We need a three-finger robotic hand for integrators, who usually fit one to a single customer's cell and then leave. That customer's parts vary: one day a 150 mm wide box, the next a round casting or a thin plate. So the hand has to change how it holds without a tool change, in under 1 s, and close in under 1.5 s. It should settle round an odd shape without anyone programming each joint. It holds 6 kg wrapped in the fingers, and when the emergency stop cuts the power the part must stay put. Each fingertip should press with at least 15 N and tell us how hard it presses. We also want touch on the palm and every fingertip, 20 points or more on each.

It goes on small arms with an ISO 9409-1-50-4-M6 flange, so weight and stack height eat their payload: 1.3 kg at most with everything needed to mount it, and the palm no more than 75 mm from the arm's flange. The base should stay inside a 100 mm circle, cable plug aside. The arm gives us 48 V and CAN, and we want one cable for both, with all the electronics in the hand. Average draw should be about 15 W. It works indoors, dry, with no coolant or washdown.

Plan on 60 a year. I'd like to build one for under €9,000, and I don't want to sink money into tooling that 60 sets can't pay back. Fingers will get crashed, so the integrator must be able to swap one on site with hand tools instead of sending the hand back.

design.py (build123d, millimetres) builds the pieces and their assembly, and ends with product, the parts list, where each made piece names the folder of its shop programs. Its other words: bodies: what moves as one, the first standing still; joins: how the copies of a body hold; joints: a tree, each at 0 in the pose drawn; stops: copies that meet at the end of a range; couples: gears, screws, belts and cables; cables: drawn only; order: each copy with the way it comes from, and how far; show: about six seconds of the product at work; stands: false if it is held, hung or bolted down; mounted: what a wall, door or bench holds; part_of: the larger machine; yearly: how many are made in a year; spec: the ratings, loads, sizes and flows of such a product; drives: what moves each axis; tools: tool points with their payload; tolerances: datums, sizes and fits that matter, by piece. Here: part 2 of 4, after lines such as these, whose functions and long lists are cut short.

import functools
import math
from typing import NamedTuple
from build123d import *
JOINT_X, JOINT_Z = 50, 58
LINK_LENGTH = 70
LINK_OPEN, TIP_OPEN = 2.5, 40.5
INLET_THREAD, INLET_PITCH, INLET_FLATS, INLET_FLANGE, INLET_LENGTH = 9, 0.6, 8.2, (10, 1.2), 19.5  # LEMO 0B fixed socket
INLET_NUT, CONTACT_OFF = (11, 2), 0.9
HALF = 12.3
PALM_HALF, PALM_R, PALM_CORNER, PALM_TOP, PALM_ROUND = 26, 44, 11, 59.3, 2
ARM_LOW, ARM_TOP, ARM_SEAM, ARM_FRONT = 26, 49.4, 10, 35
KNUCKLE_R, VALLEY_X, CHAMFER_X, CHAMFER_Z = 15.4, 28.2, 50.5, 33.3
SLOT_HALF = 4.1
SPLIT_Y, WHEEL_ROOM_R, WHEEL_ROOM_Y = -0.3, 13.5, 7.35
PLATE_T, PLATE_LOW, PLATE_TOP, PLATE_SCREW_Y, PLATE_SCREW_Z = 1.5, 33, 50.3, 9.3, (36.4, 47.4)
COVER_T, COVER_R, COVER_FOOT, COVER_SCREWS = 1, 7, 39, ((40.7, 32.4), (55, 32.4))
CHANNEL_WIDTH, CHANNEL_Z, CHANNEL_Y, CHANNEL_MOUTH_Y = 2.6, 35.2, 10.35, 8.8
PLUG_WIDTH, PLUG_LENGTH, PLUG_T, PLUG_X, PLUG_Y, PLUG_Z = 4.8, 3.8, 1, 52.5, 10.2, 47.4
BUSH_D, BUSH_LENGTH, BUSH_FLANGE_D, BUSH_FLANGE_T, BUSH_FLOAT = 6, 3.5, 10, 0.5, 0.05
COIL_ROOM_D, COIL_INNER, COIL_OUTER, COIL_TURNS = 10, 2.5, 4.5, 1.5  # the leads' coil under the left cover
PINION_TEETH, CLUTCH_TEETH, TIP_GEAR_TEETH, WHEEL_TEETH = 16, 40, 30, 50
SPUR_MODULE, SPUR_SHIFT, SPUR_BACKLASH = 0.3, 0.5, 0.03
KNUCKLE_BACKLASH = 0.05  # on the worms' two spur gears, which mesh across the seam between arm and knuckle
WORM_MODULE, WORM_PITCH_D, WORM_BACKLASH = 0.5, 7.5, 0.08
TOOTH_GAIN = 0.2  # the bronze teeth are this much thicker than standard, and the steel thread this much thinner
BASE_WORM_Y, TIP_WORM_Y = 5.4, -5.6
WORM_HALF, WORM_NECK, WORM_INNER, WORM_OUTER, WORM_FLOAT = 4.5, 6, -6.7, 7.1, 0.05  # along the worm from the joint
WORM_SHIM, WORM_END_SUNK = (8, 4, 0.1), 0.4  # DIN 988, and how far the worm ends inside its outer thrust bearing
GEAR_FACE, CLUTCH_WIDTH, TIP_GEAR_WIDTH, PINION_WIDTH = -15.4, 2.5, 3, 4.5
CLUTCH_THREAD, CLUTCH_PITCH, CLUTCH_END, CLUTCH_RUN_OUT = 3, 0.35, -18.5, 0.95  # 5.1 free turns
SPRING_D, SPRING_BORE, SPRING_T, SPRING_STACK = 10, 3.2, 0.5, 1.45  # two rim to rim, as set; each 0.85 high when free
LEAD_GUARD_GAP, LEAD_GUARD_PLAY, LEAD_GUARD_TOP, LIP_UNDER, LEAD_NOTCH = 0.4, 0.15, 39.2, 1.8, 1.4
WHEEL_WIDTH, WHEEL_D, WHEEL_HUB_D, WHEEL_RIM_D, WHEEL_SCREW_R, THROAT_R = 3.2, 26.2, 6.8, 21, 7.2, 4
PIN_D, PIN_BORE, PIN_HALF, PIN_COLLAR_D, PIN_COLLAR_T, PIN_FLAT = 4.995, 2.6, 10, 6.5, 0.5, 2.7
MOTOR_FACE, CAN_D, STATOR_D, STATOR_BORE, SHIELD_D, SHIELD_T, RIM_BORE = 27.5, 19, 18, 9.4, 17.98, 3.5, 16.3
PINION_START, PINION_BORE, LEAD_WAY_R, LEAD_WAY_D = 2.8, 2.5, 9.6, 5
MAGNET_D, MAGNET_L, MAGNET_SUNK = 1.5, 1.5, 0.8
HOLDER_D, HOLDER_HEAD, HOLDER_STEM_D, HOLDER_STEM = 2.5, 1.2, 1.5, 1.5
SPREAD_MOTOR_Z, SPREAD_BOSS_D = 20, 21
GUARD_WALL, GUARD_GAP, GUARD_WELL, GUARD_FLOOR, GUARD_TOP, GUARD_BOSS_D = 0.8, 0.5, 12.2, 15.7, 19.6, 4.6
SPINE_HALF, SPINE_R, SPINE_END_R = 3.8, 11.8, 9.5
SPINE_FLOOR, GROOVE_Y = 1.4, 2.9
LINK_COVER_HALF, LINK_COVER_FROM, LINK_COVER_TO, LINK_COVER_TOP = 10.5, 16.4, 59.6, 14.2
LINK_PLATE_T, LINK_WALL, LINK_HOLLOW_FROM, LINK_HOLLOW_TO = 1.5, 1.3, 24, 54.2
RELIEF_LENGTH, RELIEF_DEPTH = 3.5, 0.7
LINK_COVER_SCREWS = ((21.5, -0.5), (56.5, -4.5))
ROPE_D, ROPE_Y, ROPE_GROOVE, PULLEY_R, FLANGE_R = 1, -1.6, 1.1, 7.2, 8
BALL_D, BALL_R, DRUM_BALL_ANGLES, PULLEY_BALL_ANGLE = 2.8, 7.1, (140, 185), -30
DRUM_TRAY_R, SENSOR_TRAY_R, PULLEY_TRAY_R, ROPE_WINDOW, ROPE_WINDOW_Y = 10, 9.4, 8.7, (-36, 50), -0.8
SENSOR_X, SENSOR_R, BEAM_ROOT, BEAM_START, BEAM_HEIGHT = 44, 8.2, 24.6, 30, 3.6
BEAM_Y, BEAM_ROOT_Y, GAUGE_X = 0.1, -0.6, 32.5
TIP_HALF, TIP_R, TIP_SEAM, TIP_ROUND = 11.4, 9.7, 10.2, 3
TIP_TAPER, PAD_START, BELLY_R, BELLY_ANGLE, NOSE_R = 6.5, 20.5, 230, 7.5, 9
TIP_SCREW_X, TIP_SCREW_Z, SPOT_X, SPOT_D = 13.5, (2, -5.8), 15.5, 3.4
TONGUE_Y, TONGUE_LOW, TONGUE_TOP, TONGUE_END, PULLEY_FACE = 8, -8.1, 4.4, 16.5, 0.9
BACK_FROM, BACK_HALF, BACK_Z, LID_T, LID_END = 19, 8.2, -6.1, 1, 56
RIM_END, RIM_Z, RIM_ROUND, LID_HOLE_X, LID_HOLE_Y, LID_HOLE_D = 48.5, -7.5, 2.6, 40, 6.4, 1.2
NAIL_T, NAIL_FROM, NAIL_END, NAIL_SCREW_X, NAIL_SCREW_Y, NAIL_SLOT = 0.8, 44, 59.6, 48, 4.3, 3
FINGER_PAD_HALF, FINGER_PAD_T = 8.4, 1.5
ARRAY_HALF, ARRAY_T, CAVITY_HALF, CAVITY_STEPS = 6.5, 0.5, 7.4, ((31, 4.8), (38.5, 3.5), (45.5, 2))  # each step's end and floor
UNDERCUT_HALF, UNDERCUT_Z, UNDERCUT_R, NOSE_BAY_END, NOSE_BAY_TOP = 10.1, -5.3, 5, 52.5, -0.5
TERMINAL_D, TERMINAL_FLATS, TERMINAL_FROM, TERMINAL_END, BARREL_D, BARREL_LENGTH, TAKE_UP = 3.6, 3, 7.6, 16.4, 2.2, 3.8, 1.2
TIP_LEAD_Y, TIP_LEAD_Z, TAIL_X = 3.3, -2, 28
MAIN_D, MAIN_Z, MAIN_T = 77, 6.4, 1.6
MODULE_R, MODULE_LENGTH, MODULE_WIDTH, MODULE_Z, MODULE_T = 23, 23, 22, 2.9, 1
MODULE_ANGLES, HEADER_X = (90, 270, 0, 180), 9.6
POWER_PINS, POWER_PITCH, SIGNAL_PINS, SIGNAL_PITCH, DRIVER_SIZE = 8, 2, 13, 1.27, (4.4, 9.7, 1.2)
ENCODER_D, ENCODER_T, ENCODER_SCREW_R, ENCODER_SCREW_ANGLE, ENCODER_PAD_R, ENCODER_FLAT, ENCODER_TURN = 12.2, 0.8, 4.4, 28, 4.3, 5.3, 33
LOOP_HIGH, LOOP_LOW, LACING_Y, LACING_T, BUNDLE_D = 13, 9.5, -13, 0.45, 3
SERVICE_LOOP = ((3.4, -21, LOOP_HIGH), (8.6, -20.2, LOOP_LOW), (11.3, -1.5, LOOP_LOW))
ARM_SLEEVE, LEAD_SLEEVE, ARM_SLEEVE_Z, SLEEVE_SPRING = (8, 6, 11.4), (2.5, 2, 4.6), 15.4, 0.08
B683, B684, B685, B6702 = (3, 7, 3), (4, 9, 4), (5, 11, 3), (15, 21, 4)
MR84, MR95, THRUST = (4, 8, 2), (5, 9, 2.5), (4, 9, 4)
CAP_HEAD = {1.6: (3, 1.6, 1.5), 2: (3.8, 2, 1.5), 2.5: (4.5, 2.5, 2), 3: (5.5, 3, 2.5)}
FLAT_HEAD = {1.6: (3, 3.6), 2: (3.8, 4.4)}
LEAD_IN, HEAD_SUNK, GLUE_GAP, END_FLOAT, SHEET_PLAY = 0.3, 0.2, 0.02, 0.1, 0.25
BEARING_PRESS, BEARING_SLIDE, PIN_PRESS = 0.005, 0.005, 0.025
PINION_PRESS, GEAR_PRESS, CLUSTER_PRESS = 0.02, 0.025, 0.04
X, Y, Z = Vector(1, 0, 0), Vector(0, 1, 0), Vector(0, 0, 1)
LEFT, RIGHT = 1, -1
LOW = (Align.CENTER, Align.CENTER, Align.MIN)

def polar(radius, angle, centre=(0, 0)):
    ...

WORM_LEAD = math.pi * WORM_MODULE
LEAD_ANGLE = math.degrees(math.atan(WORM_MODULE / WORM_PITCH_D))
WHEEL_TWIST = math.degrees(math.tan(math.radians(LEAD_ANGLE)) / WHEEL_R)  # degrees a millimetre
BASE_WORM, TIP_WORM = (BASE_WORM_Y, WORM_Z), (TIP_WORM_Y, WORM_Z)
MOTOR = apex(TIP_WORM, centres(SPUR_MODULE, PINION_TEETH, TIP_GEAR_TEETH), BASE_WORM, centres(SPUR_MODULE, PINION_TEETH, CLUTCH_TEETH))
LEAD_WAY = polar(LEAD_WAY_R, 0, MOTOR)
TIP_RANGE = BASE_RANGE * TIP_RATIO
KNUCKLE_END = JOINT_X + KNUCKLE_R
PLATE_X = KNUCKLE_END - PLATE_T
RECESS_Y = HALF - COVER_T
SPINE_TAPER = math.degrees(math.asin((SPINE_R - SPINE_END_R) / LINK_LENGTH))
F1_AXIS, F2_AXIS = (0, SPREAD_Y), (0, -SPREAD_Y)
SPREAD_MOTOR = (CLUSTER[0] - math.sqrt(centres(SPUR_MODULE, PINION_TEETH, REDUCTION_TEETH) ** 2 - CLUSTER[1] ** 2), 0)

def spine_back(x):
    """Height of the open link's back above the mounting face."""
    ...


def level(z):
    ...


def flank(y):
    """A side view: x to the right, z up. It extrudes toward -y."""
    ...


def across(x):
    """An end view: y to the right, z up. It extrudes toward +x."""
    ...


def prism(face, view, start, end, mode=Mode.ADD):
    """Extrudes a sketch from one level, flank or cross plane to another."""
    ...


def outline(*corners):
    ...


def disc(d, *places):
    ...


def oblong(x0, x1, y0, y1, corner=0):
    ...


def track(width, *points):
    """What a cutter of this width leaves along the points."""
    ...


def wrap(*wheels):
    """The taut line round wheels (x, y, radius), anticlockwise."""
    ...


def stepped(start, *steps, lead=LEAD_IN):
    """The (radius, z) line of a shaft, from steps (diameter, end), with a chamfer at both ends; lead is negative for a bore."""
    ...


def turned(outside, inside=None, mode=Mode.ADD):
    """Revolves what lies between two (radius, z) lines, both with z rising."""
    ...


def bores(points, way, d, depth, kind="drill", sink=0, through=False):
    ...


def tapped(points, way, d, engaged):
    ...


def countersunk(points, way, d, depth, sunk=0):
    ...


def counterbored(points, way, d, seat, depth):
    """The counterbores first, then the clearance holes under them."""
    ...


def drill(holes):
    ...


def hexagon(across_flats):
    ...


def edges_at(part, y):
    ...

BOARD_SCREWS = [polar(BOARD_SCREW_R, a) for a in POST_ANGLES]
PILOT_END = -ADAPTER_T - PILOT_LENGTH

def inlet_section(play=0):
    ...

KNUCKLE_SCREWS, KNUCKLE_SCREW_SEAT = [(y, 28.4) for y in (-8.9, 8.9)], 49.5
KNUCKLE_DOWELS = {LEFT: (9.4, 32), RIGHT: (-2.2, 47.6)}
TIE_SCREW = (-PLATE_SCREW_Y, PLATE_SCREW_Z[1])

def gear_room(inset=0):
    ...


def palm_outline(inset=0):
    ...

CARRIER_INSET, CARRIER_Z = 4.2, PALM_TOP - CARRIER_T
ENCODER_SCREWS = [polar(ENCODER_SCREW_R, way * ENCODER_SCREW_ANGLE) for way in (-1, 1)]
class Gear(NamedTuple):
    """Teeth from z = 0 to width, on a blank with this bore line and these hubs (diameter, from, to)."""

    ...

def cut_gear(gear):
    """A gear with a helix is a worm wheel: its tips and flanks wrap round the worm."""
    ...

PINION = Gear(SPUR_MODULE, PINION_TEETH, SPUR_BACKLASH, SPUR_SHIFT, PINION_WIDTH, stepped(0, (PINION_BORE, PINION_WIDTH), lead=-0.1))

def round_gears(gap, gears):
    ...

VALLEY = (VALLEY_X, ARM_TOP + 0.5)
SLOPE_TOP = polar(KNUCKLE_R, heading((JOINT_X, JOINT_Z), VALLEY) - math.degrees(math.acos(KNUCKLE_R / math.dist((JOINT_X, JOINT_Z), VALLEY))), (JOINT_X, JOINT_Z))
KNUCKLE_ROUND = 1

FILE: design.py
CROSS_SCREW, CROSS_SCREW_SEAT, SPLIT_DOWELS = (48, 33.6), 7, ((39.5, 30), (58.5, 34.3))
THRUST_SEAT = JOINT_X + WORM_INNER - THRUST[2]
WORM_SEAT_END = THRUST_SEAT - 2 * END_FLOAT - MR84[2]


def knuckle_outline():
    with BuildSketch(mode=Mode.PRIVATE) as side:
        with BuildLine():
            Polyline(SLOPE_TOP, VALLEY, (VALLEY_X, ARM_TOP + 0.1), (ARM_FRONT, ARM_TOP + 0.1), (ARM_FRONT, ARM_LOW), (CHAMFER_X, ARM_LOW), (KNUCKLE_END, CHAMFER_Z), (KNUCKLE_END, JOINT_Z))
            ThreePointArc((KNUCKLE_END, JOINT_Z), (JOINT_X, JOINT_Z + KNUCKLE_R), SLOPE_TOP)
        make_face()
    return side.sketch


def side_cover_outline(play=0):
    """The L. With play it is the recess, which runs out at the foot."""
    left, right, out = JOINT_X - COVER_R - play, JOINT_X + COVER_R + play, 30 * play
    with BuildSketch(mode=Mode.PRIVATE) as side:
        with BuildLine():
            Polyline((left, JOINT_Z), (left, COVER_FOOT + play), (ARM_FRONT - out, COVER_FOOT + play), (ARM_FRONT - out, ARM_LOW - out), (right, ARM_LOW - out), (right, JOINT_Z))
            ThreePointArc((right, JOINT_Z), (JOINT_X, JOINT_Z + COVER_R + play), (left, JOINT_Z))
        make_face()
        fillet(side.vertices().sort_by_distance((left, COVER_FOOT))[0], 1.6 - play)
    return side.sketch


def knuckle_holes(side):
    worm, (low, high) = (BASE_WORM if side == LEFT else TIP_WORM), PLATE_SCREW_Z
    screw = KNUCKLE_SCREWS[side == LEFT]
    holes = [
        *bores([(JOINT_X, side * WHEEL_ROOM_Y, JOINT_Z)], side * Y, BUSH_D, RECESS_Y - WHEEL_ROOM_Y, "ream", through=True),
        *bores([(JOINT_X, RECESS_Y, JOINT_Z)] * (side == LEFT), -Y, COIL_ROOM_D, RECESS_Y - CHANNEL_Y, "flat"),
        *bores([(x, SPLIT_Y, z) for x, z in SPLIT_DOWELS], side * Y, 2 if side == LEFT else 2.02, 3 if side == LEFT else 3.3, "ream"),
        *bores([(PLATE_X, *worm)], -X, THRUST[1], PLATE_X - THRUST_SEAT, "seat"),
        *bores([(THRUST_SEAT, *worm)], -X, MR84[1] + GLUE_GAP, THRUST_SEAT - WORM_SEAT_END, "seat", sink=MR84[1] + GLUE_GAP),
        *bores([(ARM_FRONT, *worm)] * (side == LEFT), X, SPRING_D + 0.4, 1.3, "flat"),
        *bores([(ARM_FRONT, *worm)], X, 7, WORM_SEAT_END - ARM_FRONT, "flat", through=True),
        *bores([(KNUCKLE_END - 5, *screw)], -X, CAP_HEAD[2][0] + 0.3, KNUCKLE_END - 5 - KNUCKLE_SCREW_SEAT, "flat"),
        *bores([(ARM_FRONT, *screw)], X, 2.4, KNUCKLE_SCREW_SEAT - ARM_FRONT, through=True),
        *bores([(ARM_FRONT, *KNUCKLE_DOWELS[side])], X, 2.02, 3.3, "ream", sink=2.02 * (side == RIGHT)),
        *tapped([(PLATE_X, side * PLATE_SCREW_Y, z) for z in ((low, high) if side == LEFT else (low,))], -X, 2, 3.5),
        *tapped([(x, side * RECESS_Y, z) for x, z in COVER_SCREWS], -side * Y, 1.6, 3),
    ]
    if side == LEFT:
        return holes + tapped([(CROSS_SCREW[0], SPLIT_Y, CROSS_SCREW[1])], Y, 2.5, 6)
    half_way = (PLATE_X - ARM_FRONT) / 2
    return [
        *holes,
        *counterbored([(CROSS_SCREW[0], -RECESS_Y, CROSS_SCREW[1])], Y, 2.5, CROSS_SCREW_SEAT, RECESS_Y + SPLIT_Y),
        *bores([(PLATE_X, *TIE_SCREW)], -X, 2.4, half_way, through=True),
        *bores([(ARM_FRONT, *TIE_SCREW)], X, 2.4, half_way, through=True),
    ]


def knuckle_half(side):
    """The knuckle parts in its middle, so that the wheels can go into its cheeks"""
    joint = (JOINT_X, JOINT_Z)
    slot = outline(polar(20, 150, (42, 47.8)), (42, 47.8), (JOINT_X + 4, spine_back(JOINT_X + 4) - 0.15), (70, spine_back(70) - 0.15), (70, 80), (20, 80))
    with BuildPart() as half:
        prism(knuckle_outline(), flank, SPLIT_Y, side * HALF)
        fillet(edges_at(half, side * HALF).filter_by(lambda e: max((e @ 0).Z, (e @ 1).Z) > PLATE_TOP), KNUCKLE_ROUND)
        prism(slot, flank, SPLIT_Y, side * SLOT_HALF, Mode.SUBTRACT)
        prism(disc(2 * WHEEL_ROOM_R, joint), flank, SPLIT_Y, side * WHEEL_ROOM_Y, Mode.SUBTRACT)
        prism(side_cover_outline(SHEET_PLAY), flank, side * RECESS_Y, side * HALF, Mode.SUBTRACT)
        prism(oblong(PLATE_X, KNUCKLE_END + 1, ARM_LOW, PLATE_TOP + SHEET_PLAY), flank, HALF, -HALF, Mode.SUBTRACT)
        if side == LEFT:
            way = track(CHANNEL_WIDTH, (PLUG_X + 1.3, JOINT_Z - 1), (PLUG_X, PLUG_Z + PLUG_LENGTH), (PLUG_X, CHANNEL_Z + 4), (PLUG_X - 4, CHANNEL_Z), (ARM_FRONT - 2, CHANNEL_Z))
            prism(way, flank, CHANNEL_Y, RECESS_Y, Mode.SUBTRACT)
            prism(Pos(PLUG_X, PLUG_Z) * oblong(-PLUG_WIDTH / 2 - 0.4, PLUG_WIDTH / 2 + 0.4, -PLUG_LENGTH - 0.4, PLUG_LENGTH + 0.4, 1.1), flank, PLUG_Y, RECESS_Y, Mode.SUBTRACT)
            prism(track(CHANNEL_WIDTH, (ARM_FRONT + 4, CHANNEL_Z), (ARM_FRONT - 2, CHANNEL_Z)), flank, CHANNEL_MOUTH_Y, RECESS_Y, Mode.SUBTRACT)
        drill(knuckle_holes(side))
    return half.part


def make_left_knuckle():
    return knuckle_half(LEFT)


def make_right_knuckle():
    return knuckle_half(RIGHT)


def side_cover_holes(side):
    return countersunk([(x, side * HALF, z) for x, z in COVER_SCREWS], -side * Y, 1.6, COVER_T)


def side_cover(side):
    with BuildPart() as cover:
        prism(side_cover_outline(), flank, side * RECESS_Y, side * HALF)
        prism(knuckle_outline(), flank, side * RECESS_Y, side * HALF, Mode.INTERSECT)
        drill(side_cover_holes(side))
    return cover.part


def make_left_cover():
    """Hides the finger's plug. With that drawn, three screws let the finger off its arm."""
    return side_cover(LEFT)


def make_right_cover():
    return side_cover(RIGHT)


PLATE_SCREW_HOLES = countersunk([(KNUCKLE_END, y, z) for y in (-PLATE_SCREW_Y, PLATE_SCREW_Y) for z in PLATE_SCREW_Z[::-1]], -X, 2, PLATE_T)
PLATE_HOLES = [
    *PLATE_SCREW_HOLES,
    *bores([(KNUCKLE_END, *p) for p in (BASE_WORM, TIP_WORM)], -X, 3.2, PLATE_T, sink=3.8, through=True),
]


def make_end_plate():
    """Backs the worms' outer thrust bearings, and is the link's open stop. A 2 mm key reaches the worms through it."""
    with BuildPart() as plate:
        with BuildSketch(across(PLATE_X)) as face:
            add(oblong(-HALF, HALF, PLATE_LOW, PLATE_TOP))
            add(oblong(-SLOT_HALF - 0.6, SLOT_HALF + 0.6, spine_back(PLATE_X) - 0.02, PLATE_TOP + 5, 1.1), mode=Mode.SUBTRACT)
        extrude(amount=PLATE_T)
        fillet(plate.edges().filter_by(Axis.Z).group_by(Axis.X)[-1].filter_by(lambda e: abs(e.center().Y) > HALF - 0.1), KNUCKLE_ROUND)
        drill(PLATE_HOLES)
    return plate.part


# ---------------------------------------------------------------- worms, clutch and wheels
WORM_D, WORM_ROOT_D = WORM_PITCH_D + 2 * WORM_MODULE, WORM_PITCH_D - 2.5 * WORM_MODULE
# A shim between the outer thrust bearing and the end plate, picked at assembly, sets each worm's float.
THRUST_SHOULDER = PLATE_X - JOINT_X - THRUST[2] - WORM_SHIM[2] - WORM_FLOAT
WORM_END = THRUST_SHOULDER + THRUST[2] - WORM_END_SUNK
WORM_GAP = WORM_LEAD / 2 + TOOTH_GAIN - 2.5 * WORM_MODULE * math.tan(math.radians(20))
# A thrust ball bearing at each end takes the tooth force, 216 N at most against its static rating of 900; the two radial bearings float.
WORM_JOURNAL = THRUST[0] - BEARING_SLIDE
WORM_STEPS = ((WORM_JOURNAL, WORM_INNER), (WORM_NECK, -WORM_HALF), (WORM_D, WORM_HALF), (WORM_NECK, WORM_OUTER), (MR95[0] - BEARING_SLIDE, THRUST_SHOULDER), (WORM_JOURNAL, WORM_END))
# The clutch thread runs out on the springs' pilot, with no groove that they could drop into.
SPRING_SHOULDER, SPRING_HEIGHT = GEAR_FACE + SPRING_STACK, SPRING_STACK / 2
CLUTCH_THREAD_END = SPRING_SHOULDER - CLUTCH_RUN_OUT
BASE_WORM_LINE = stepped(CLUTCH_END, (CLUTCH_THREAD, SPRING_SHOULDER), *WORM_STEPS, lead=0.2)
TIP_WORM_LINE = stepped(GEAR_FACE - TIP_GEAR_WIDTH, (3 + GEAR_PRESS, GEAR_FACE), *WORM_STEPS, lead=0.2)
HOLDER_SEAT = bores([(0, 0, CLUTCH_END)], Z, HOLDER_STEM_D + 0.05, HOLDER_STEM + 0.2, "flat")
KEY_SIZE, KEY_PLAY, KEY_DEPTH = 2, 0.04, 2.5
KEY_HOLE = bores([(0, 0, WORM_END)], -Z, KEY_SIZE, KEY_DEPTH + 0.5)


def worm(line, holes):
    """Right-handed, one start; a gap of its thread crosses the x axis at z = 0."""
    root, out = WORM_ROOT_D / 2, WORM_D / 2 + 0.2
    wide = WORM_GAP / 2 + (out - root) * math.tan(math.radians(20))
    gap = Plane.XZ * outline((root, -WORM_GAP / 2), (out, -wide), (out, wide), (root, WORM_GAP / 2))
    one_turn = Solid.sweep(gap.face(), Wire([Edge.make_helix(WORM_LEAD, WORM_LEAD, root)]), is_frenet=True)
    with BuildPart() as shaft:
        with BuildPart():
            prism(disc(WORM_D).rotate(Axis.Z, 90), level, -WORM_HALF, WORM_HALF)
            for k in range(-4, 4):
                add(Pos(0, 0, k * WORM_LEAD) * one_turn, mode=Mode.SUBTRACT, clean=False)
        turned([(min(r, WORM_NECK / 2), z) for r, z in line])
        drill(holes + KEY_HOLE)
        prism(hexagon(KEY_SIZE + KEY_PLAY), level, WORM_END - KEY_DEPTH, WORM_END, Mode.SUBTRACT)
    return shaft.part


def make_base_worm():
    return worm(BASE_WORM_LINE, HOLDER_SEAT)


def make_tip_worm():
    return worm(TIP_WORM_LINE, [])


HOLDER_LINE = stepped(-HOLDER_STEM, (HOLDER_STEM_D, 0), (HOLDER_D, HOLDER_HEAD), lead=0.1)
HOLDER_POCKET = bores([(0, 0, HOLDER_HEAD)], -Z, MAGNET_D + 0.05, MAGNET_SUNK, "flat")


def make_magnet_holder():
    """Not magnetic. It keeps the magnet clear of the base worm's steel, so that the sensor has 54 to 64 mT where it needs 40; the released clutch gear runs on over it."""
    with BuildPart() as holder:
        turned(HOLDER_LINE)
        drill(HOLDER_POCKET)
    return holder.part


CLUTCH_GEAR = Gear(SPUR_MODULE, CLUTCH_TEETH, KNUCKLE_BACKLASH, -SPUR_SHIFT, CLUTCH_WIDTH, stepped(0, (CLUTCH_THREAD, CLUTCH_WIDTH), lead=-0.25))
TIP_GEAR = Gear(SPUR_MODULE, TIP_GEAR_TEETH, KNUCKLE_BACKLASH, -SPUR_SHIFT, TIP_GEAR_WIDTH, stepped(0, (3, TIP_GEAR_WIDTH), lead=-0.15))


def make_clutch_gear():
    """Opening screws it onto the disc springs. When the inner link is blocked it unscrews, and only the tip closes on."""
    with BuildPart() as gear:
        cut_gear(CLUTCH_GEAR)
    return gear.part


def make_tip_gear():
    with BuildPart() as gear:
        cut_gear(TIP_GEAR)
    return gear.part


ENCODER_LEAD, FINGER_LEAD = ((3.8, 37.4), (9, 34.8)), (9.8, CHANNEL_Z)  # from the encoder's pads to the lead way


def make_lead_guard():
    """Walls the finger's leads off from its spur gears, and roofs the worm encoder's lead. Its back fits the gear room, and the knuckle shuts it in"""
    gears = ((MOTOR, PINION), (BASE_WORM, CLUTCH_GEAR), (TIP_WORM, TIP_GEAR))
    lip, low = MOTOR_FACE + LIP_UNDER, oblong(-HALF, HALF, ARM_LOW, LEAD_GUARD_TOP)
    with BuildPart() as guard:
        with BuildSketch(across(MOTOR_FACE)):
            add(gear_room(LEAD_GUARD_PLAY))
            add(disc(LEAD_WAY_D - 2 * LEAD_GUARD_PLAY, LEAD_WAY))
            add(round_gears(LEAD_GUARD_GAP + GUARD_WALL, gears) & low, mode=Mode.INTERSECT)
        extrude(amount=ARM_FRONT - END_FLOAT - MOTOR_FACE)
        prism(round_gears(LEAD_GUARD_GAP, gears), across, lip + GUARD_WALL, ARM_FRONT, Mode.SUBTRACT)
        prism(gear_room(LEAD_GUARD_PLAY), across, MOTOR_FACE, lip + GUARD_WALL)
        prism(round_gears(LEAD_GUARD_GAP, gears[1:2]), across, MOTOR_FACE, lip, Mode.SUBTRACT)
        prism(round_gears(LEAD_GUARD_GAP, gears[1:2]) - low, across, lip, ARM_FRONT, Mode.SUBTRACT)
        prism(round_gears(LEAD_GUARD_GAP, gears[:1]), across, MOTOR_FACE, ARM_FRONT, Mode.SUBTRACT)
        prism(track(LEAD_NOTCH, *ENCODER_LEAD), across, MOTOR_FACE, lip, Mode.SUBTRACT)
    return guard.part


def make_disc_spring():
    """Two stand rim to rim, so that the clutch gear and the worm's shoulder both bear at a bore. They are drawn as set, and go slack at every breakaway."""
    with BuildPart() as spring:
        turned([(SPRING_D / 2, SPRING_HEIGHT - SPRING_T), (SPRING_D / 2, SPRING_HEIGHT)], [(SPRING_BORE / 2, 0), (SPRING_BORE / 2, SPRING_T)])
    return spring.part


# Both wheels have their z outward from the link, and each has its worm in its middle plane.
BASE_WHEEL_Y, TIP_WHEEL_Y = BASE_WORM_Y - WHEEL_WIDTH / 2, TIP_WORM_Y + WHEEL_WIDTH / 2
# A stall of the link on its stop gives up to 2.7 N m. That is 130 MPa in the two teeth that share it, against 165,
# and 267 N or 18 MPa on the left bush, against 80: plain bushes, since a ball bearing of this size would dent. The hubs run against their flanges.
BUSH_FACE = WHEEL_ROOM_Y - BUSH_FLANGE_T
BASE_LAND, TIP_LAND = BUSH_FACE - BUSH_FLOAT - BASE_WHEEL_Y, BUSH_FACE - BUSH_FLOAT + TIP_WHEEL_Y


def wheel_bore(start, d, land):
    """Its outer chamfer is cut deep, and 0.15 of it is left when the hub is lowered to its land."""
    return [*stepped(start, (d, land), lead=-0.15)[:-1], (d / 2 + 0.15 + WHEEL_WIDTH - land, WHEEL_WIDTH)]


BASE_WHEEL = Gear(WORM_MODULE, WHEEL_TEETH, WORM_BACKLASH - TOOTH_GAIN, 0, WHEEL_WIDTH, wheel_bore(0, PIN_D + BEARING_SLIDE, BASE_LAND), helix=LEAD_ANGLE)
WHEEL_SCREWS = [polar(WHEEL_SCREW_R, 30 + 60 * k) for k in range(6)]
WHEEL_WEB = WHEEL_WIDTH - CAP_HEAD[1.6][1]
WHEEL_HOLES = bores([(*p, WHEEL_WEB) for p in WHEEL_SCREWS], -Z, 1.8, WHEEL_WEB, through=True)


def wheel_recess(web, land):
    prism(disc(WHEEL_RIM_D), level, land, WHEEL_WIDTH, Mode.SUBTRACT)
    prism(disc(WHEEL_RIM_D) - disc(WHEEL_HUB_D), level, web, land, Mode.SUBTRACT)


def make_base_wheel():
    """Slides onto the base pin, and is turned there until its six screws find the spine."""
    with BuildPart() as wheel:
        cut_gear(BASE_WHEEL)
        wheel_recess(WHEEL_WEB, BASE_LAND)
        drill(WHEEL_HOLES)
    return wheel.part


DRUM_END, DRUM_ROPE = TIP_WHEEL_Y - SPINE_FLOOR + PIN_COLLAR_T + 0.05, TIP_WHEEL_Y - ROPE_Y
TIP_WHEEL = Gear(WORM_MODULE, WHEEL_TEETH, WORM_BACKLASH - TOOTH_GAIN, 0, WHEEL_WIDTH, wheel_bore(DRUM_END, PIN_D + 0.045, TIP_LAND),
                 ((2 * FLANGE_R, DRUM_END, DRUM_ROPE - ROPE_GROOVE / 2), (2 * PULLEY_R - ROPE_D, DRUM_ROPE - ROPE_GROOVE / 2, DRUM_ROPE + ROPE_GROOVE / 2),
                  (2 * FLANGE_R, DRUM_ROPE + ROPE_GROOVE / 2, 0)), LEAD_ANGLE)
DRUM_HOLES = bores([(*polar(4.7, DRUM_BALL_ANGLES[1] + 45 * k), DRUM_END) for k in range(1, 7)], Z, 2, WHEEL_WEB - 0.4 - DRUM_END, through=True)
BALL_NOTCH = BALL_D + 0.1


def ball_notch(angle):
    """Open to the rim, so that a finished tendon drops in with its ball."""
    return track(BALL_NOTCH, polar(BALL_R, angle), polar(FLANGE_R + 1, angle))


def make_tip_wheel():
    """Turns on the base pin. Its drum anchors the closing and the opening tendon, each by a ball of its own."""
    with BuildPart() as wheel:
        cut_gear(TIP_WHEEL)
        wheel_recess(WHEEL_WEB - 0.4, TIP_LAND)
        for angle in DRUM_BALL_ANGLES:
            prism(ball_notch(angle), level, DRUM_END, DRUM_ROPE + BALL_NOTCH / 2, Mode.SUBTRACT)
        drill(DRUM_HOLES)
    return wheel.part


PIN_OUTSIDE = stepped(-PIN_HALF, (PIN_D, SPINE_FLOOR - PIN_COLLAR_T), (PIN_COLLAR_D, SPINE_FLOOR), (PIN_D, PIN_HALF))
PIN_INSIDE = stepped(-PIN_HALF, (PIN_BORE, PIN_HALF), lead=-0.6)
PIN_HOLES = bores([(PIN_D / 2, 0, GROOVE_Y + 0.7)], -X, 1.6, 2, sink=2.2, through=True)


def make_base_pin():
    """Pressed into the spine up to its collar, whose flat points to the fingertip. The sensor leads come in by the cross hole and leave at its left end."""
    with BuildPart() as pin:
        turned(PIN_OUTSIDE, PIN_INSIDE)
        prism(oblong(PIN_FLAT, PIN_COLLAR_D, -PIN_COLLAR_D, PIN_COLLAR_D), level, 0, SPINE_HALF, Mode.SUBTRACT)
        drill(PIN_HOLES)
    return pin.part


# ---------------------------------------------------------------- inner link
TIP_JOINT = (LINK_LENGTH, 0)
BEAM_SCREWS = [((BEAM_ROOT + BEAM_START) / 2, z) for z in (-3, 3)]
GAUGE_LEAD = (GAUGE_X + 1.5, 3.8)
SPINE_HOLES = [
    *bores([(0, SPINE_HALF, 0)], -Y, PIN_D - PIN_PRESS, SPINE_HALF - SPINE_FLOOR, "ream", through=True),
    *bores([(LINK_LENGTH, SLOT_HALF, 0)], -Y, B684[0] + GLUE_GAP, 2 * SLOT_HALF, "ream", sink=B684[0] + 0.3, through=True),
    *bores([(x, SPINE_HALF, z) for x, z in WHEEL_SCREWS + BEAM_SCREWS], -Y, 1.6, SPINE_HALF - SPINE_FLOOR, "tap", through=True),
    *bores([(GAUGE_LEAD[0], SPINE_HALF, GAUGE_LEAD[1])], -Y, 1.6, SPINE_HALF - SPINE_FLOOR, through=True),
    *tapped([(x, -SPINE_HALF, z) for x, z in LINK_COVER_SCREWS], Y, 2, 3.3),
]

def make_link_spine():
    """A tray, open to the right, for the tendons and the torque sensor; the opening tendon leaves by a window in its end. The sensor lead lies in a groove on its left."""
    near, (far_x, far_z) = LINK_COVER_SCREWS
    with BuildPart() as spine:
        prism(Face(wrap((0, 0, SPINE_R), (*TIP_JOINT, SPINE_END_R))), flank, SPINE_HALF, -SPINE_HALF)
        with BuildSketch(flank(SPINE_FLOOR)):
            add(Face(wrap((0, 0, DRUM_TRAY_R), (SENSOR_X, 0, SENSOR_TRAY_R), (*TIP_JOINT, PULLEY_TRAY_R), (SENSOR_X, 0, SENSOR_TRAY_R))))
            add(disc(4.6, near), mode=Mode.SUBTRACT)
            add(track(4, (far_x, far_z), (far_x, 0)), mode=Mode.SUBTRACT)
            add(disc(7.5, TIP_JOINT), mode=Mode.SUBTRACT)
        extrude(amount=SPINE_FLOOR + SPINE_HALF, mode=Mode.SUBTRACT)
        window = outline(*(polar(r, a, TIP_JOINT) for r, angles in ((PULLEY_R, ROPE_WINDOW), (2 * PULLEY_R, ROPE_WINDOW[::-1])) for a in angles))
        prism(window, flank, ROPE_WINDOW_Y, -SPINE_HALF, Mode.SUBTRACT)
        prism(oblong(BEAM_START, SENSOR_X + 4.5, -2.9, 2.9, 1.6), flank, SPINE_FLOOR, SPINE_FLOOR + 0.3, Mode.SUBTRACT)
        with BuildSketch(flank(SPINE_HALF)):
            add(track(CHANNEL_WIDTH, (0, 0), TIP_JOINT))
            add(track(CHANNEL_WIDTH, (GAUGE_LEAD[0] - 4, 0), GAUGE_LEAD))
            add(disc(15.4, TIP_JOINT))
            add(outline(TIP_JOINT, polar(14, TIP_OPEN - 22, TIP_JOINT), polar(14, TIP_OPEN + TIP_RANGE, TIP_JOINT)))
        extrude(amount=SPINE_HALF - GROOVE_Y, mode=Mode.SUBTRACT)
        prism(disc(5.6, TIP_JOINT), flank, SLOT_HALF, -SLOT_HALF)
        drill(SPINE_HOLES)
    return spine.part


# The link cover's own x runs along the spine's gripping edge.
COVER_TILT = Rot(0, SPINE_TAPER, 0)
LINK_PLATE_Y = LINK_PLATE_T - LINK_COVER_HALF
LINK_PLATE_HOLES = countersunk([Vector(x, -LINK_COVER_HALF, z).rotate(Axis.Y, -SPINE_TAPER) for x, z in LINK_COVER_SCREWS], Y, 2, LINK_PLATE_T)
LINK_COVER_HOLES = bores([hole.at + Y * LINK_PLATE_T for hole in LINK_PLATE_HOLES], Y, 2.2, -LINK_PLATE_Y - SPINE_HALF, through=True)
LINK_COVER_BACK = [(x, 0.2 - SPINE_R + x * math.tan(math.radians(2 * SPINE_TAPER))) for x in (LINK_COVER_FROM, LINK_COVER_TO)]
LINK_COVER_GRIP = [(LINK_COVER_TO - 2.3, LINK_COVER_TOP), (LINK_COVER_FROM + 7, LINK_COVER_TOP)]
GRIP_ROUND, BACK_ROUND, CREST_ROUNDS = 3, 2, (2, 3)
LINK_NEAR_BAYS, LINK_FAR_BAY = ((-8.3, -2.4), (2.6, 9.1)), -0.2  # hollows beside the screws


def link_cover_outline():
    with BuildSketch(mode=Mode.PRIVATE) as side:
        Polygon(*LINK_COVER_BACK, (LINK_COVER_TO, LINK_COVER_TOP - 2.7), *LINK_COVER_GRIP, (LINK_COVER_FROM, LINK_COVER_TOP - 5.7), align=None)
        for crest, radius in zip(LINK_COVER_GRIP, CREST_ROUNDS):
            fillet(side.vertices().sort_by_distance(crest)[0], radius)
    return side.sketch


def make_link_cover():
    """A hollow saddle on the spine, bevelled on the left toward the knuckle, and closed on the right by the link plate."""
    (_, near_back), (_, far_back) = LINK_COVER_BACK
    rebate = LINK_COVER_TOP - GRIP_ROUND
    with BuildPart() as cover:
        prism(outline(*LINK_COVER_BACK, (LINK_COVER_TO, LINK_COVER_TOP), (LINK_COVER_FROM, LINK_COVER_TOP)), flank, LINK_COVER_HALF, -LINK_COVER_HALF)
        fillet(cover.edges().filter_by(Axis.X), GRIP_ROUND)
        fillet(edges_at(cover, LINK_COVER_HALF).sort_by(Axis.Z)[0], BACK_ROUND)
        for corner in (oblong(LINK_COVER_FROM, LINK_COVER_TO, 0, LINK_COVER_TOP) - link_cover_outline()).faces():
            prism(corner, flank, HALF, -HALF, Mode.SUBTRACT)
        relief = outline((LINK_COVER_FROM, LINK_COVER_HALF - RELIEF_DEPTH), (LINK_COVER_FROM + RELIEF_LENGTH, LINK_COVER_HALF), (LINK_COVER_FROM, LINK_COVER_HALF))
        prism(relief, level, -SPINE_R, LINK_COVER_TOP, Mode.SUBTRACT)
        prism(oblong(0, LINK_LENGTH, -SPINE_R, rebate), flank, LINK_PLATE_Y, -LINK_COVER_HALF, Mode.SUBTRACT)
        with BuildSketch(flank(LINK_COVER_HALF - LINK_WALL)) as hollow:
            Polygon((LINK_COVER_FROM, near_back + LINK_WALL), (LINK_COVER_TO, far_back + LINK_WALL), (LINK_COVER_TO, rebate), (LINK_COVER_FROM, rebate), align=None)
            add(oblong(LINK_HOLLOW_FROM, LINK_HOLLOW_TO, -SPINE_R, SPINE_R), mode=Mode.INTERSECT)
            fillet(hollow.vertices(), 3.2)
            for low, high in LINK_NEAR_BAYS:
                add(oblong(LINK_COVER_FROM + LINK_WALL, LINK_HOLLOW_FROM + 6, low, high, 2.6))
            add(oblong(LINK_HOLLOW_TO - 6, LINK_COVER_TO - LINK_WALL, LINK_FAR_BAY, rebate, 2.6))
        extrude(amount=2 * LINK_COVER_HALF, mode=Mode.SUBTRACT)
        prism(oblong(-SPINE_HALF, SPINE_HALF + 0.08, -SPINE_R, SPINE_R + 0.05), across, 0, LINK_LENGTH, Mode.SUBTRACT)
        drill(LINK_COVER_HOLES)
    return cover.part


def make_link_plate():
    with BuildPart() as plate:
        with BuildSketch(flank(LINK_PLATE_Y)):
            add(link_cover_outline())
            add(oblong(0, LINK_LENGTH, -SPINE_R, LINK_COVER_TOP - GRIP_ROUND - SHEET_PLAY), mode=Mode.INTERSECT)
        extrude(amount=LINK_PLATE_T)
        drill(LINK_PLATE_HOLES)
    return plate.part


BEAM_HOLES = bores([(x, BEAM_ROOT_Y, z) for x, z in BEAM_SCREWS], Y, 1.8, SPINE_FLOOR - BEAM_ROOT_Y, through=True)
SENSOR_SHOULDER = ROPE_Y + B683[2] / 2


def make_sensor_beam():
    """Both tendons wrap its wheel by 3.5 degrees, so their pretension cancels: it bends with 0.061 of the difference of their pulls."""
    root, post = oblong(BEAM_ROOT, BEAM_START, -4.8, 4.8, 1), (SENSOR_X, 0)
    with BuildPart() as beam:
        with BuildSketch(flank(SPINE_FLOOR)) as side:
            add(root)
            add(oblong(BEAM_START, SENSOR_X, -BEAM_HEIGHT / 2, BEAM_HEIGHT / 2))
            add(disc(4.8, post))
            fillet(side.vertices().filter_by(lambda v: abs(abs(v.Y) - BEAM_HEIGHT / 2) < 0.01), 1.1)
        extrude(amount=SPINE_FLOOR - BEAM_Y)
        prism(root, flank, BEAM_Y, BEAM_ROOT_Y)
        prism(disc(4.2, post), flank, BEAM_Y, SENSOR_SHOULDER)
        prism(disc(B683[0] + BEARING_PRESS, post), flank, SENSOR_SHOULDER, SENSOR_SHOULDER - B683[2])
        drill(BEAM_HOLES)
    return beam.part


SENSOR_WHEEL_OUTSIDE = stepped(-1.35, (2 * SENSOR_R + 0.2, -ROPE_GROOVE / 2), (2 * SENSOR_R - ROPE_D, ROPE_GROOVE / 2), (2 * SENSOR_R + 0.2, 1.9), lead=0.15)
SENSOR_WHEEL_INSIDE = stepped(-1.35, (B683[1] - BEARING_PRESS, B683[2] / 2), (5.9, 1.9), lead=-0.15)


def make_sensor_wheel():
    with BuildPart() as wheel:
        turned(SENSOR_WHEEL_OUTSIDE, SENSOR_WHEEL_INSIDE)
    return wheel.part


def make_tendon_ball():
    with BuildPart() as ball:
        Sphere(BALL_D / 2)
        prism(disc(ROPE_D + 0.2), flank, BALL_D, -BALL_D, Mode.SUBTRACT)
    return ball.part


# ---------------------------------------------------------------- fingertip
def tip_line():
    """Where the gripping face's straight taper begins and ends, and the centres of its belly and its nose."""
    start = polar(TIP_R, 90 - TIP_TAPER)
    bend = (PAD_START, start[1] - (PAD_START - start[0]) * math.tan(math.radians(TIP_TAPER)))
    belly = polar(-BELLY_R, 90 - TIP_TAPER, bend)
    return start, bend, belly, polar(BELLY_R - NOSE_R, 90 - TIP_TAPER - BELLY_ANGLE, belly)


TAPER_START, TAPER_END, BELLY, NOSE = tip_line()
NOSE_ANGLE = 90 - TIP_TAPER - BELLY_ANGLE
TIP_END = NOSE[0] + NOSE_R


def gripping_face(lift, first=90 - TIP_TAPER, last=0):
    """The belly's and the nose's arcs, lifted off the metal, between two directions of their normal."""
    return [Edge.make_three_point_arc(*(polar(r + lift, a, centre) for a in (a0, (a0 + a1) / 2, a1)))
            for centre, r, a0, a1 in ((BELLY, BELLY_R, first, NOSE_ANGLE), (NOSE, NOSE_R, NOSE_ANGLE, last))]


def skin(thickness, *span):
    under, over = gripping_face(0, *span), gripping_face(thickness, *span)
    return Face(Wire([*under, Edge.make_line(under[1] @ 1, over[1] @ 1), *over, Edge.make_line(over[0] @ 0, under[0] @ 0)]))


PAD_SPAN, ARRAY_SPAN = (90 - TIP_TAPER, 5), (90 - TIP_TAPER - 0.5, 18)


def tip_outline():
    with BuildSketch(mode=Mode.PRIVATE) as side:
        with BuildLine():
            ThreePointArc((0, -TIP_R), (-TIP_R, 0), TAPER_START)
            Line(TAPER_START, TAPER_END)
            add(gripping_face(0))
            Polyline((TIP_END, NOSE[1]), (TIP_END, -2 * TIP_R), (2 * TIP_R, -2 * TIP_R), (2 * TIP_R, -TIP_R), (0, -TIP_R))
        make_face()
    return side.sketch


@functools.cache
def tip_skin():
    """Cheeks and fingertip in one: the side view, with its edges rounded."""
    with BuildPart(mode=Mode.PRIVATE) as whole:
        prism(tip_outline(), flank, TIP_HALF, -TIP_HALF)
        fillet([e for side in (LEFT, RIGHT) for e in edges_at(whole, side * TIP_HALF) if max((e @ 0).Z, (e @ 1).Z) > -TIP_R + 0.01], TIP_ROUND)
        with BuildSketch(across(-2 * TIP_R)) as back:
            add(oblong(-TIP_HALF, TIP_HALF, -TIP_R, 3 * TIP_R))
            fillet(back.vertices().group_by(Axis.Y)[0], TIP_ROUND)
        extrude(amount=2 * LINK_LENGTH, mode=Mode.INTERSECT)
    return whole.part


def tongue(side, play=0):
    return oblong(side * (SLOT_HALF - play), side * (TONGUE_Y + play), TONGUE_LOW - play, TONGUE_TOP + play, 1.6 + play)


def cheek_holes(side):
    mouth = SLOT_HALF if side == LEFT else -PULLEY_FACE
    return [
        *bores([(0, side * mouth, 0)], side * Y, B684[1] - BEARING_PRESS, SLOT_HALF + B684[2] - mouth, "seat"),
        *bores([(0, side * (SLOT_HALF + B684[2]), 0)], side * Y, 7.4, 0.4, "flat"),
        *bores([(TIP_SCREW_X, side * SLOT_HALF, z) for z in TIP_SCREW_Z], side * Y, 2, TONGUE_Y - SLOT_HALF, "tap", through=True),
    ]


def cheek(side):
    with BuildPart() as part:
        add(tip_skin())
        prism(oblong(-2 * TIP_R, TIP_SEAM, -2 * TIP_R, 2 * TIP_R), flank, side * SLOT_HALF, side * 2 * TIP_HALF, Mode.INTERSECT)
        prism(tongue(side), across, TIP_SEAM, TONGUE_END)
        if side == LEFT:
            way = track(LEAD_SLEEVE[0] + 0.9, (TIP_SEAM, TIP_LEAD_Z), (TONGUE_END, TIP_LEAD_Z))
            prism(way, flank, SLOT_HALF, TIP_LEAD_Y + LEAD_SLEEVE[0] / 2 + 0.15, Mode.SUBTRACT)
        else:
            prism(disc(2 * FLANGE_R), flank, -SLOT_HALF, PULLEY_FACE)
            prism(Face(Wire.make_circle(FLANGE_R + 1), [Wire.make_circle(PULLEY_R - ROPE_D / 2)]), flank, ROPE_Y - ROPE_GROOVE / 2, ROPE_Y + ROPE_GROOVE / 2, Mode.SUBTRACT)
            prism(ball_notch(PULLEY_BALL_ANGLE), flank, PULLEY_FACE, ROPE_Y - BALL_NOTCH / 2, Mode.SUBTRACT)
        drill(cheek_holes(side))
    return part.part


def make_left_cheek():
    return cheek(LEFT)


def make_pulley_cheek():
    return cheek(RIGHT)


TIP_SCREW_HOLES = [hole for side in (LEFT, RIGHT) for hole in countersunk([(TIP_SCREW_X, side * TIP_HALF, z) for z in TIP_SCREW_Z], -side * Y, 2, TIP_HALF - TONGUE_Y, HEAD_SUNK)]
BACK_SCREWS = [(NAIL_SCREW_X, y) for y in (-NAIL_SCREW_Y, NAIL_SCREW_Y)]
TERMINAL = (ROPE_Y, -PULLEY_R)
SPOT_Z = TAPER_END[1] + (PAD_START - SPOT_X) * math.tan(math.radians(TIP_TAPER))
FINGERTIP_HOLES = [
    *bores([(TIP_SEAM, TIP_LEAD_Y, TIP_LEAD_Z)], X, LEAD_SLEEVE[0] + 0.1, BACK_FROM - TIP_SEAM, through=True),
    *bores([(TERMINAL_END + TAKE_UP, *TERMINAL)], X, 2.2, BACK_FROM - TERMINAL_END - TAKE_UP, through=True),
    *TIP_SCREW_HOLES,
    *tapped([(*p, BACK_Z) for p in BACK_SCREWS], Z, 2, 3.2),
    *bores([(TAIL_X, 0, CAVITY_STEPS[0][1])], Z, 2.5, 2, through=True),
    *bores([(SPOT_X, 0, SPOT_Z + 0.3)], -Z, SPOT_D, 1, "flat"),
]


def make_fingertip():
    """Hollowed from its back, in steps that follow the gripping face and undercut the flanks, since the spread has to lift it. Its rims step down beside the nail."""
    with BuildPart() as tip:
        add(tip_skin())
        prism(oblong(-2 * TIP_R, TIP_SEAM, -2 * TIP_R, 2 * TIP_R), flank, 2 * TIP_HALF, -2 * TIP_HALF, Mode.SUBTRACT)
        for side in (LEFT, RIGHT):
            prism(tongue(side, 0.05), across, TIP_SEAM, TONGUE_END + 0.3, Mode.SUBTRACT)
        prism(oblong(BACK_FROM, LINK_LENGTH, -BACK_HALF, BACK_HALF, 1.6), level, -2 * TIP_R, BACK_Z, Mode.SUBTRACT)
        prism(oblong(RIM_END, LINK_LENGTH, -2 * TIP_R, RIM_Z, RIM_ROUND), flank, HALF, -HALF, Mode.SUBTRACT)
        for end, floor in CAVITY_STEPS:
            prism(oblong(BACK_FROM, end, -CAVITY_HALF, CAVITY_HALF, 2.6), level, BACK_Z, floor, Mode.SUBTRACT)
            prism(oblong(BACK_FROM, end, -UNDERCUT_HALF, UNDERCUT_HALF, UNDERCUT_R), level, UNDERCUT_Z, floor, Mode.SUBTRACT)
        prism(oblong(BACK_FROM, NOSE_BAY_END, -2.1, 2.1, 1.6), level, BACK_Z, NOSE_BAY_TOP, Mode.SUBTRACT)
        prism(oblong(1 - SLOT_HALF, 1, -TONGUE_TOP, TONGUE_TOP, 1.6), across, TIP_SEAM, TERMINAL_END + TAKE_UP, Mode.SUBTRACT)
        guide = oblong(-TERMINAL_FLATS / 2 - 0.05, TERMINAL_FLATS / 2 + 0.05, -TERMINAL_D / 2 - 0.05, TERMINAL_D / 2 + 0.05, 1.05)
        prism(Pos(TERMINAL) * guide, across, TIP_SEAM, TERMINAL_END + TAKE_UP, Mode.SUBTRACT)
        drill(FINGERTIP_HOLES)
    return tip.part


TERMINAL_OUTSIDE = stepped(TERMINAL_FROM, (BARREL_D, TERMINAL_FROM + BARREL_LENGTH), (TERMINAL_D, TERMINAL_END), lead=0.2)
TERMINAL_HOLES = [
    *bores([(0, 0, TERMINAL_FROM)], Z, ROPE_D + 0.05, TERMINAL_END - TERMINAL_FROM, through=True),
    *bores([(0, 0, TERMINAL_END)], -Z, 2, 4.2, "tap"),
]


def make_tensioner():
    """Swaged onto the opening tendon's end. A screw in the fingertip's back draws it along its guide, and so tightens both tendons."""
    with BuildPart() as terminal:
        turned(TERMINAL_OUTSIDE)
        prism(oblong(-TERMINAL_FLATS / 2, TERMINAL_FLATS / 2, -TERMINAL_D, TERMINAL_D), level, TERMINAL_FROM, TERMINAL_END, Mode.INTERSECT)
        drill(TERMINAL_HOLES)
    return terminal.part


def back_plate(start, end):
    return oblong(start + SHEET_PLAY, end - SHEET_PLAY, SHEET_PLAY - BACK_HALF, BACK_HALF - SHEET_PLAY, 1.6)


def make_tip_lid():
    """Runs under the nail, whose screws hold it, and is notched for the tension screw's head."""
    with BuildPart() as lid:
        with BuildSketch():
            add(back_plate(BACK_FROM, LID_END))
            add(disc(2.4, *BACK_SCREWS), mode=Mode.SUBTRACT)
            add(disc(LID_HOLE_D, *((LID_HOLE_X, side * LID_HOLE_Y) for side in (LEFT, RIGHT))), mode=Mode.SUBTRACT)
            add(oblong(BACK_FROM - 1, BACK_FROM + CAP_HEAD[2][1] + 0.5, ROPE_Y - 2.3, ROPE_Y + 2.3, 0.5), mode=Mode.SUBTRACT)
        extrude(amount=LID_T)
    return lid.part


def make_nail():
    """Its slots set how far it stands out."""
    with BuildPart() as nail:
        with BuildSketch():
            add(back_plate(NAIL_FROM, NAIL_END))
            for x, y in BACK_SCREWS:
                add(track(2.4, (x, y), (x + NAIL_SLOT, y)), mode=Mode.SUBTRACT)
        extrude(amount=NAIL_T)
    return nail.part


def make_finger_array():
    with BuildPart() as array:
        prism(skin(ARRAY_T, *ARRAY_SPAN), flank, ARRAY_HALF, -ARRAY_HALF)
    return array.part


def make_finger_pad():
    with BuildPart() as pad:
        prism(skin(FINGER_PAD_T, *PAD_SPAN), flank, FINGER_PAD_HALF, -FINGER_PAD_HALF)
        for side in (LEFT, RIGHT):
            arcs = edges_at(pad, side * FINGER_PAD_HALF).filter_by(GeomType.CIRCLE)
            fillet([e for e in arcs if min(abs(e.radius - r - FINGER_PAD_T) for r in (BELLY_R, NOSE_R)) < 0.01], 1)
        prism(skin(ARRAY_T, *ARRAY_SPAN), flank, ARRAY_HALF, -ARRAY_HALF, Mode.SUBTRACT)
    return pad.part


# ---------------------------------------------------------------- boards
POWER_ROW, SIGNAL_ROW = (HEADER_X, POWER_PINS, POWER_PITCH), (-HEADER_X, SIGNAL_PINS, SIGNAL_PITCH)
DRIVER_X, MOTOR_SOCKET, FINGER_SOCKET, ENCODER_SOCKETS = 3, (-4.9, 3.3), (2.8, 3.3), ((4.05, -6.5), (-4.05, -6.5))  # the sockets' mouths, seen from a module
SUPPLY_SOCKET, BUS_SOCKET = (28.8, 0), (34.9, 2.6)  # their mouths: along and beside the inlet's axis, and from the hand's
CHANNELS = [Rot(0, 0, a) * Pos(MODULE_R, 0, 0) for a in MODULE_ANGLES]
LACING_WAY = Vector(SERVICE_LOOP[2]) - Vector(SERVICE_LOOP[1])
LACING = Location(Plane(Vector(SERVICE_LOOP[1]) + LACING_WAY * ((LACING_Y - SERVICE_LOOP[1][1]) / LACING_WAY.Y), x_dir=LACING_WAY.cross(Z), z_dir=-LACING_WAY))
LACING_HOLES = [tuple((channel * LACING * Pos(side * (BUNDLE_D + LACING_T) / 2, 0)).position)[:2] for channel in CHANNELS for side in (LEFT, RIGHT)]


def make_connector_board():
    """With its four servo modules it is changed as one: four screws and seventeen plugs."""
    with BuildPart() as board:
        with BuildSketch():
            Circle(MAIN_D / 2)
            add(disc(2.2, *BOARD_SCREWS), mode=Mode.SUBTRACT)
            add(disc(1.2, *LACING_HOLES), mode=Mode.SUBTRACT)
        extrude(amount=MAIN_T)
    return board.part


def make_servo_module():
    with BuildPart() as board:
        prism(oblong(-MODULE_LENGTH / 2, MODULE_LENGTH / 2, -MODULE_WIDTH / 2, MODULE_WIDTH / 2, 1), level, 0, MODULE_T)
    return board.part


def make_encoder_board():
    """Its flat passes the pinion."""
    with BuildPart() as board:
        with BuildSketch():
            Circle(ENCODER_D / 2)
            add(oblong(-ENCODER_FLAT, ENCODER_D, -ENCODER_D, ENCODER_D), mode=Mode.INTERSECT)
            add(disc(1.7, *ENCODER_SCREWS), mode=Mode.SUBTRACT)
        extrude(amount=ENCODER_T)
    return board.part


# ---------------------------------------------------------------- bought parts
def block(length, width, height):
    with BuildPart() as part:
        Box(length, width, height, align=LOW)
    return part.part


def rod(d, length, lead=0):
    with BuildPart() as part:
        turned(stepped(0, (d, length), lead=lead))
    return part.part


def sleeve(outside, inside, length):
    with BuildPart() as tube:
        turned(stepped(0, (outside, length), lead=0), stepped(0, (inside, length), lead=0))
    return tube.part


def slit_sleeve(outside, inside, length):
    """Goes round leads that are already there, and springs open in its bore."""
    with BuildPart() as tube:
        add(sleeve(outside + SLEEVE_SPRING, inside, length))
        prism(oblong(0, outside, -0.2, 0.2), level, 0, length, Mode.SUBTRACT)
    return tube.part


def lacing():
    """A loop round a bundle of leads and through the connector board."""
    half, under = BUNDLE_D / 2, MAIN_Z - LOOP_LOW
    with BuildPart() as loop:
        with BuildSketch():
            add(oblong(-half - LACING_T, half + LACING_T, under - LACING_T, half + LACING_T, 0.6))
            add(oblong(-half, half, under, half, 0.15), mode=Mode.SUBTRACT)
        extrude(amount=LACING_T / 2, both=True)
    return loop.part


def dowel(d, length):
    return rod(d, length, d / 10)


def inner_ring(bore, outside, width):
    with BuildPart() as ring:
        turned(stepped(0, (bore + 0.325 * (outside - bore), width), lead=0), stepped(0, (bore, width), lead=0))
    return ring.part


def outer_ring(bore, outside, width):
    race, shield = outside - 0.325 * (outside - bore), bore + 0.325 * (outside - bore) + 0.1
    with BuildPart() as ring:
        turned(stepped(0, (outside, width), lead=0), stepped(0, (race, 0.3), (shield, width - 0.3), (race, width), lead=0))
    return ring.part


def shaft_washer(bore, outside, width):
    """The turning half of a thrust bearing, with its cage of balls."""
    with BuildPart() as washer:
        turned(stepped(0, (outside - 0.2, 0.3 * width), (outside - 0.8, 0.7 * width), lead=0), stepped(0, (bore, 0.3 * width), (bore + 0.8, 0.7 * width), lead=0))
    return washer.part


def housing_washer(bore, outside, width):
    with BuildPart() as washer:
        turned(stepped(0.7 * width, (outside, width), lead=0), stepped(0.7 * width, (bore + 0.2, width), lead=0))
    return washer.part


def shank(d, length):
    return [(0.38 * d, -length), (d / 2, 0.12 * d - length)]


def cross_recess(size, top, depth):
    for turn in (0, 90):
        slit = Plane.XZ * outline((-size / 2, top), (-size / 6, top - depth), (size / 6, top - depth), (size / 2, top))
        extrude(slit.rotate(Axis.Z, turn), amount=size / 10, both=True, mode=Mode.SUBTRACT)


def cap_screw(d, length):
    head, height, key = CAP_HEAD[d]
    with BuildPart() as screw:
        turned([*shank(d, length), (d / 2, 0), (head / 2, 0), (head / 2, 0.9 * height), (head / 2 - 0.1 * height, height)])
        prism(hexagon(key), level, 0.45 * height, height, Mode.SUBTRACT)
    return screw.part


def flat_screw(d, length):
    head, cone = FLAT_HEAD[d]
    with BuildPart() as screw:
        turned([*shank(d, length), (d / 2, (d - cone) / 2), (head / 2, (head - cone) / 2), (head / 2, 0)])
        cross_recess(0.55 * head, 0, 0.5 * d)
    return screw.part


def pan_screw(d, length):
    with BuildPart() as screw:
        turned([*shank(d, length), (d / 2, 0), (d, 0), (d, 0.35 * d), (0.85 * d, 0.62 * d), (0.6 * d, 0.8 * d)])
        cross_recess(1.1 * d, 0.8 * d, 0.55 * d)
    return screw.part


def set_screw(d, length):
    with BuildPart() as screw:
        turned([*shank(d, length), (d / 2, 0)])
        prism(hexagon(1.3), level, -1.2, 0, Mode.SUBTRACT)
    return screw.part


def palm_array():
    with BuildPart() as array:
        prism(palm_outline(CARRIER_INSET + 0.1), level, CARRIER_Z, PALM_TOP)
    return array.part


def header(x, pins, pitch):
    """A stacking strip between a module and the connector board, in the module's frame."""
    # The power strip is soldered flat to the connector board's underside, so that no pin stands under the leads. The signal strip's pins come through, clear of them.
    with BuildPart() as strip:
        prism(oblong(x - 1, x + 1, -pins * pitch / 2, pins * pitch / 2), level, MODULE_T, MAIN_Z - MODULE_Z)
    return strip.part


def bush():
    """From the face of its flange, as it sits in its seat."""
    with BuildPart() as part:
        turned(stepped(0, (BUSH_FLANGE_D, BUSH_FLANGE_T), (BUSH_D + 0.03, BUSH_LENGTH), lead=0), stepped(0, (PIN_D + 0.035, BUSH_LENGTH), lead=-0.15))
    return part.part


INLET_BODY, CONTACTS = 12, [(x * CONTACT_OFF, y * CONTACT_OFF) for x in (-1, 1) for y in (-1, 1)]


def inlet():
    """From the underside of its flange. The cable's plug latches in it, and grips the cable's sheath in a collet."""
    with BuildPart() as socket:
        turned(stepped(0, INLET_FLANGE, lead=0.2))
        prism(inlet_section(), level, -INLET_BODY, 0)
        prism(disc(6.5), level, 3 - INLET_LENGTH, -INLET_BODY)
        prism(disc(1.1, *CONTACTS), level, -INLET_LENGTH, 3 - INLET_LENGTH)
        prism(disc(7) + oblong(-0.5, 0.5, 0, 3.9), level, -8, INLET_FLANGE[1], Mode.SUBTRACT)
        prism(disc(0.7, *CONTACTS), level, -INLET_BODY, -8, Mode.SUBTRACT)
    return socket.part


def inlet_nut():
    with BuildPart() as nut:
        prism(hexagon(INLET_NUT[0]) - disc(INLET_THREAD), level, 0, INLET_NUT[1])
    return nut.part


# ---------------------------------------------------------------- places
def facing(at, z, x=X):
    return Location(Plane(at, x_dir=x, z_dir=z))


def along_finger(x, centre, turn=0):
    return facing((x, *centre), X, Y) * Rot(0, 0, turn)


def worm_place(centre):
    """Turned so that its thread takes the wheel's lowest tooth."""
    tooth = LINK_OPEN - math.copysign(WHEEL_TWIST * WHEEL_WIDTH / 2, centre[0])
    return along_finger(JOINT_X, centre, 90 - (tooth - 270) * WHEEL_TEETH)


def pairs(frames, *places):
    return [frame * place for frame in frames for place in places]


def seated(holes, deeper=0):
    return [hole.place(deeper) for hole in holes]


def under_heads(holes):
    """Where the screws sit in counterbored holes."""
    return seated(hole for hole in holes if hole.through)


HAND = Pos(0, 0, -PILOT_END)
ARMS = [HAND * Pos(F1_AXIS), HAND * Pos(F2_AXIS), HAND]
LINKS = pairs(ARMS, Pos(JOINT_X, 0, JOINT_Z) * Rot(0, -LINK_OPEN, 0))
TIPS = pairs(LINKS, Pos(TIP_JOINT) * Rot(0, -TIP_OPEN, 0))
MOTORS = [*pairs(ARMS, along_finger(MOTOR_FACE, MOTOR, 90)), HAND * facing((*SPREAD_MOTOR, SPREAD_MOTOR_Z), -Z, Y)]
BASE_WORMS, TIP_WORMS = pairs(ARMS, worm_place(BASE_WORM)), pairs(ARMS, worm_place(TIP_WORM))
BASE_WHEELS, TIP_WHEELS = pairs(LINKS, facing((0, BASE_WHEEL_Y, 0), Y)), pairs(LINKS, facing((0, TIP_WHEEL_Y, 0), -Y))
SENSOR_WHEELS = pairs(LINKS, facing((SENSOR_X, ROPE_Y, 0), -Y))
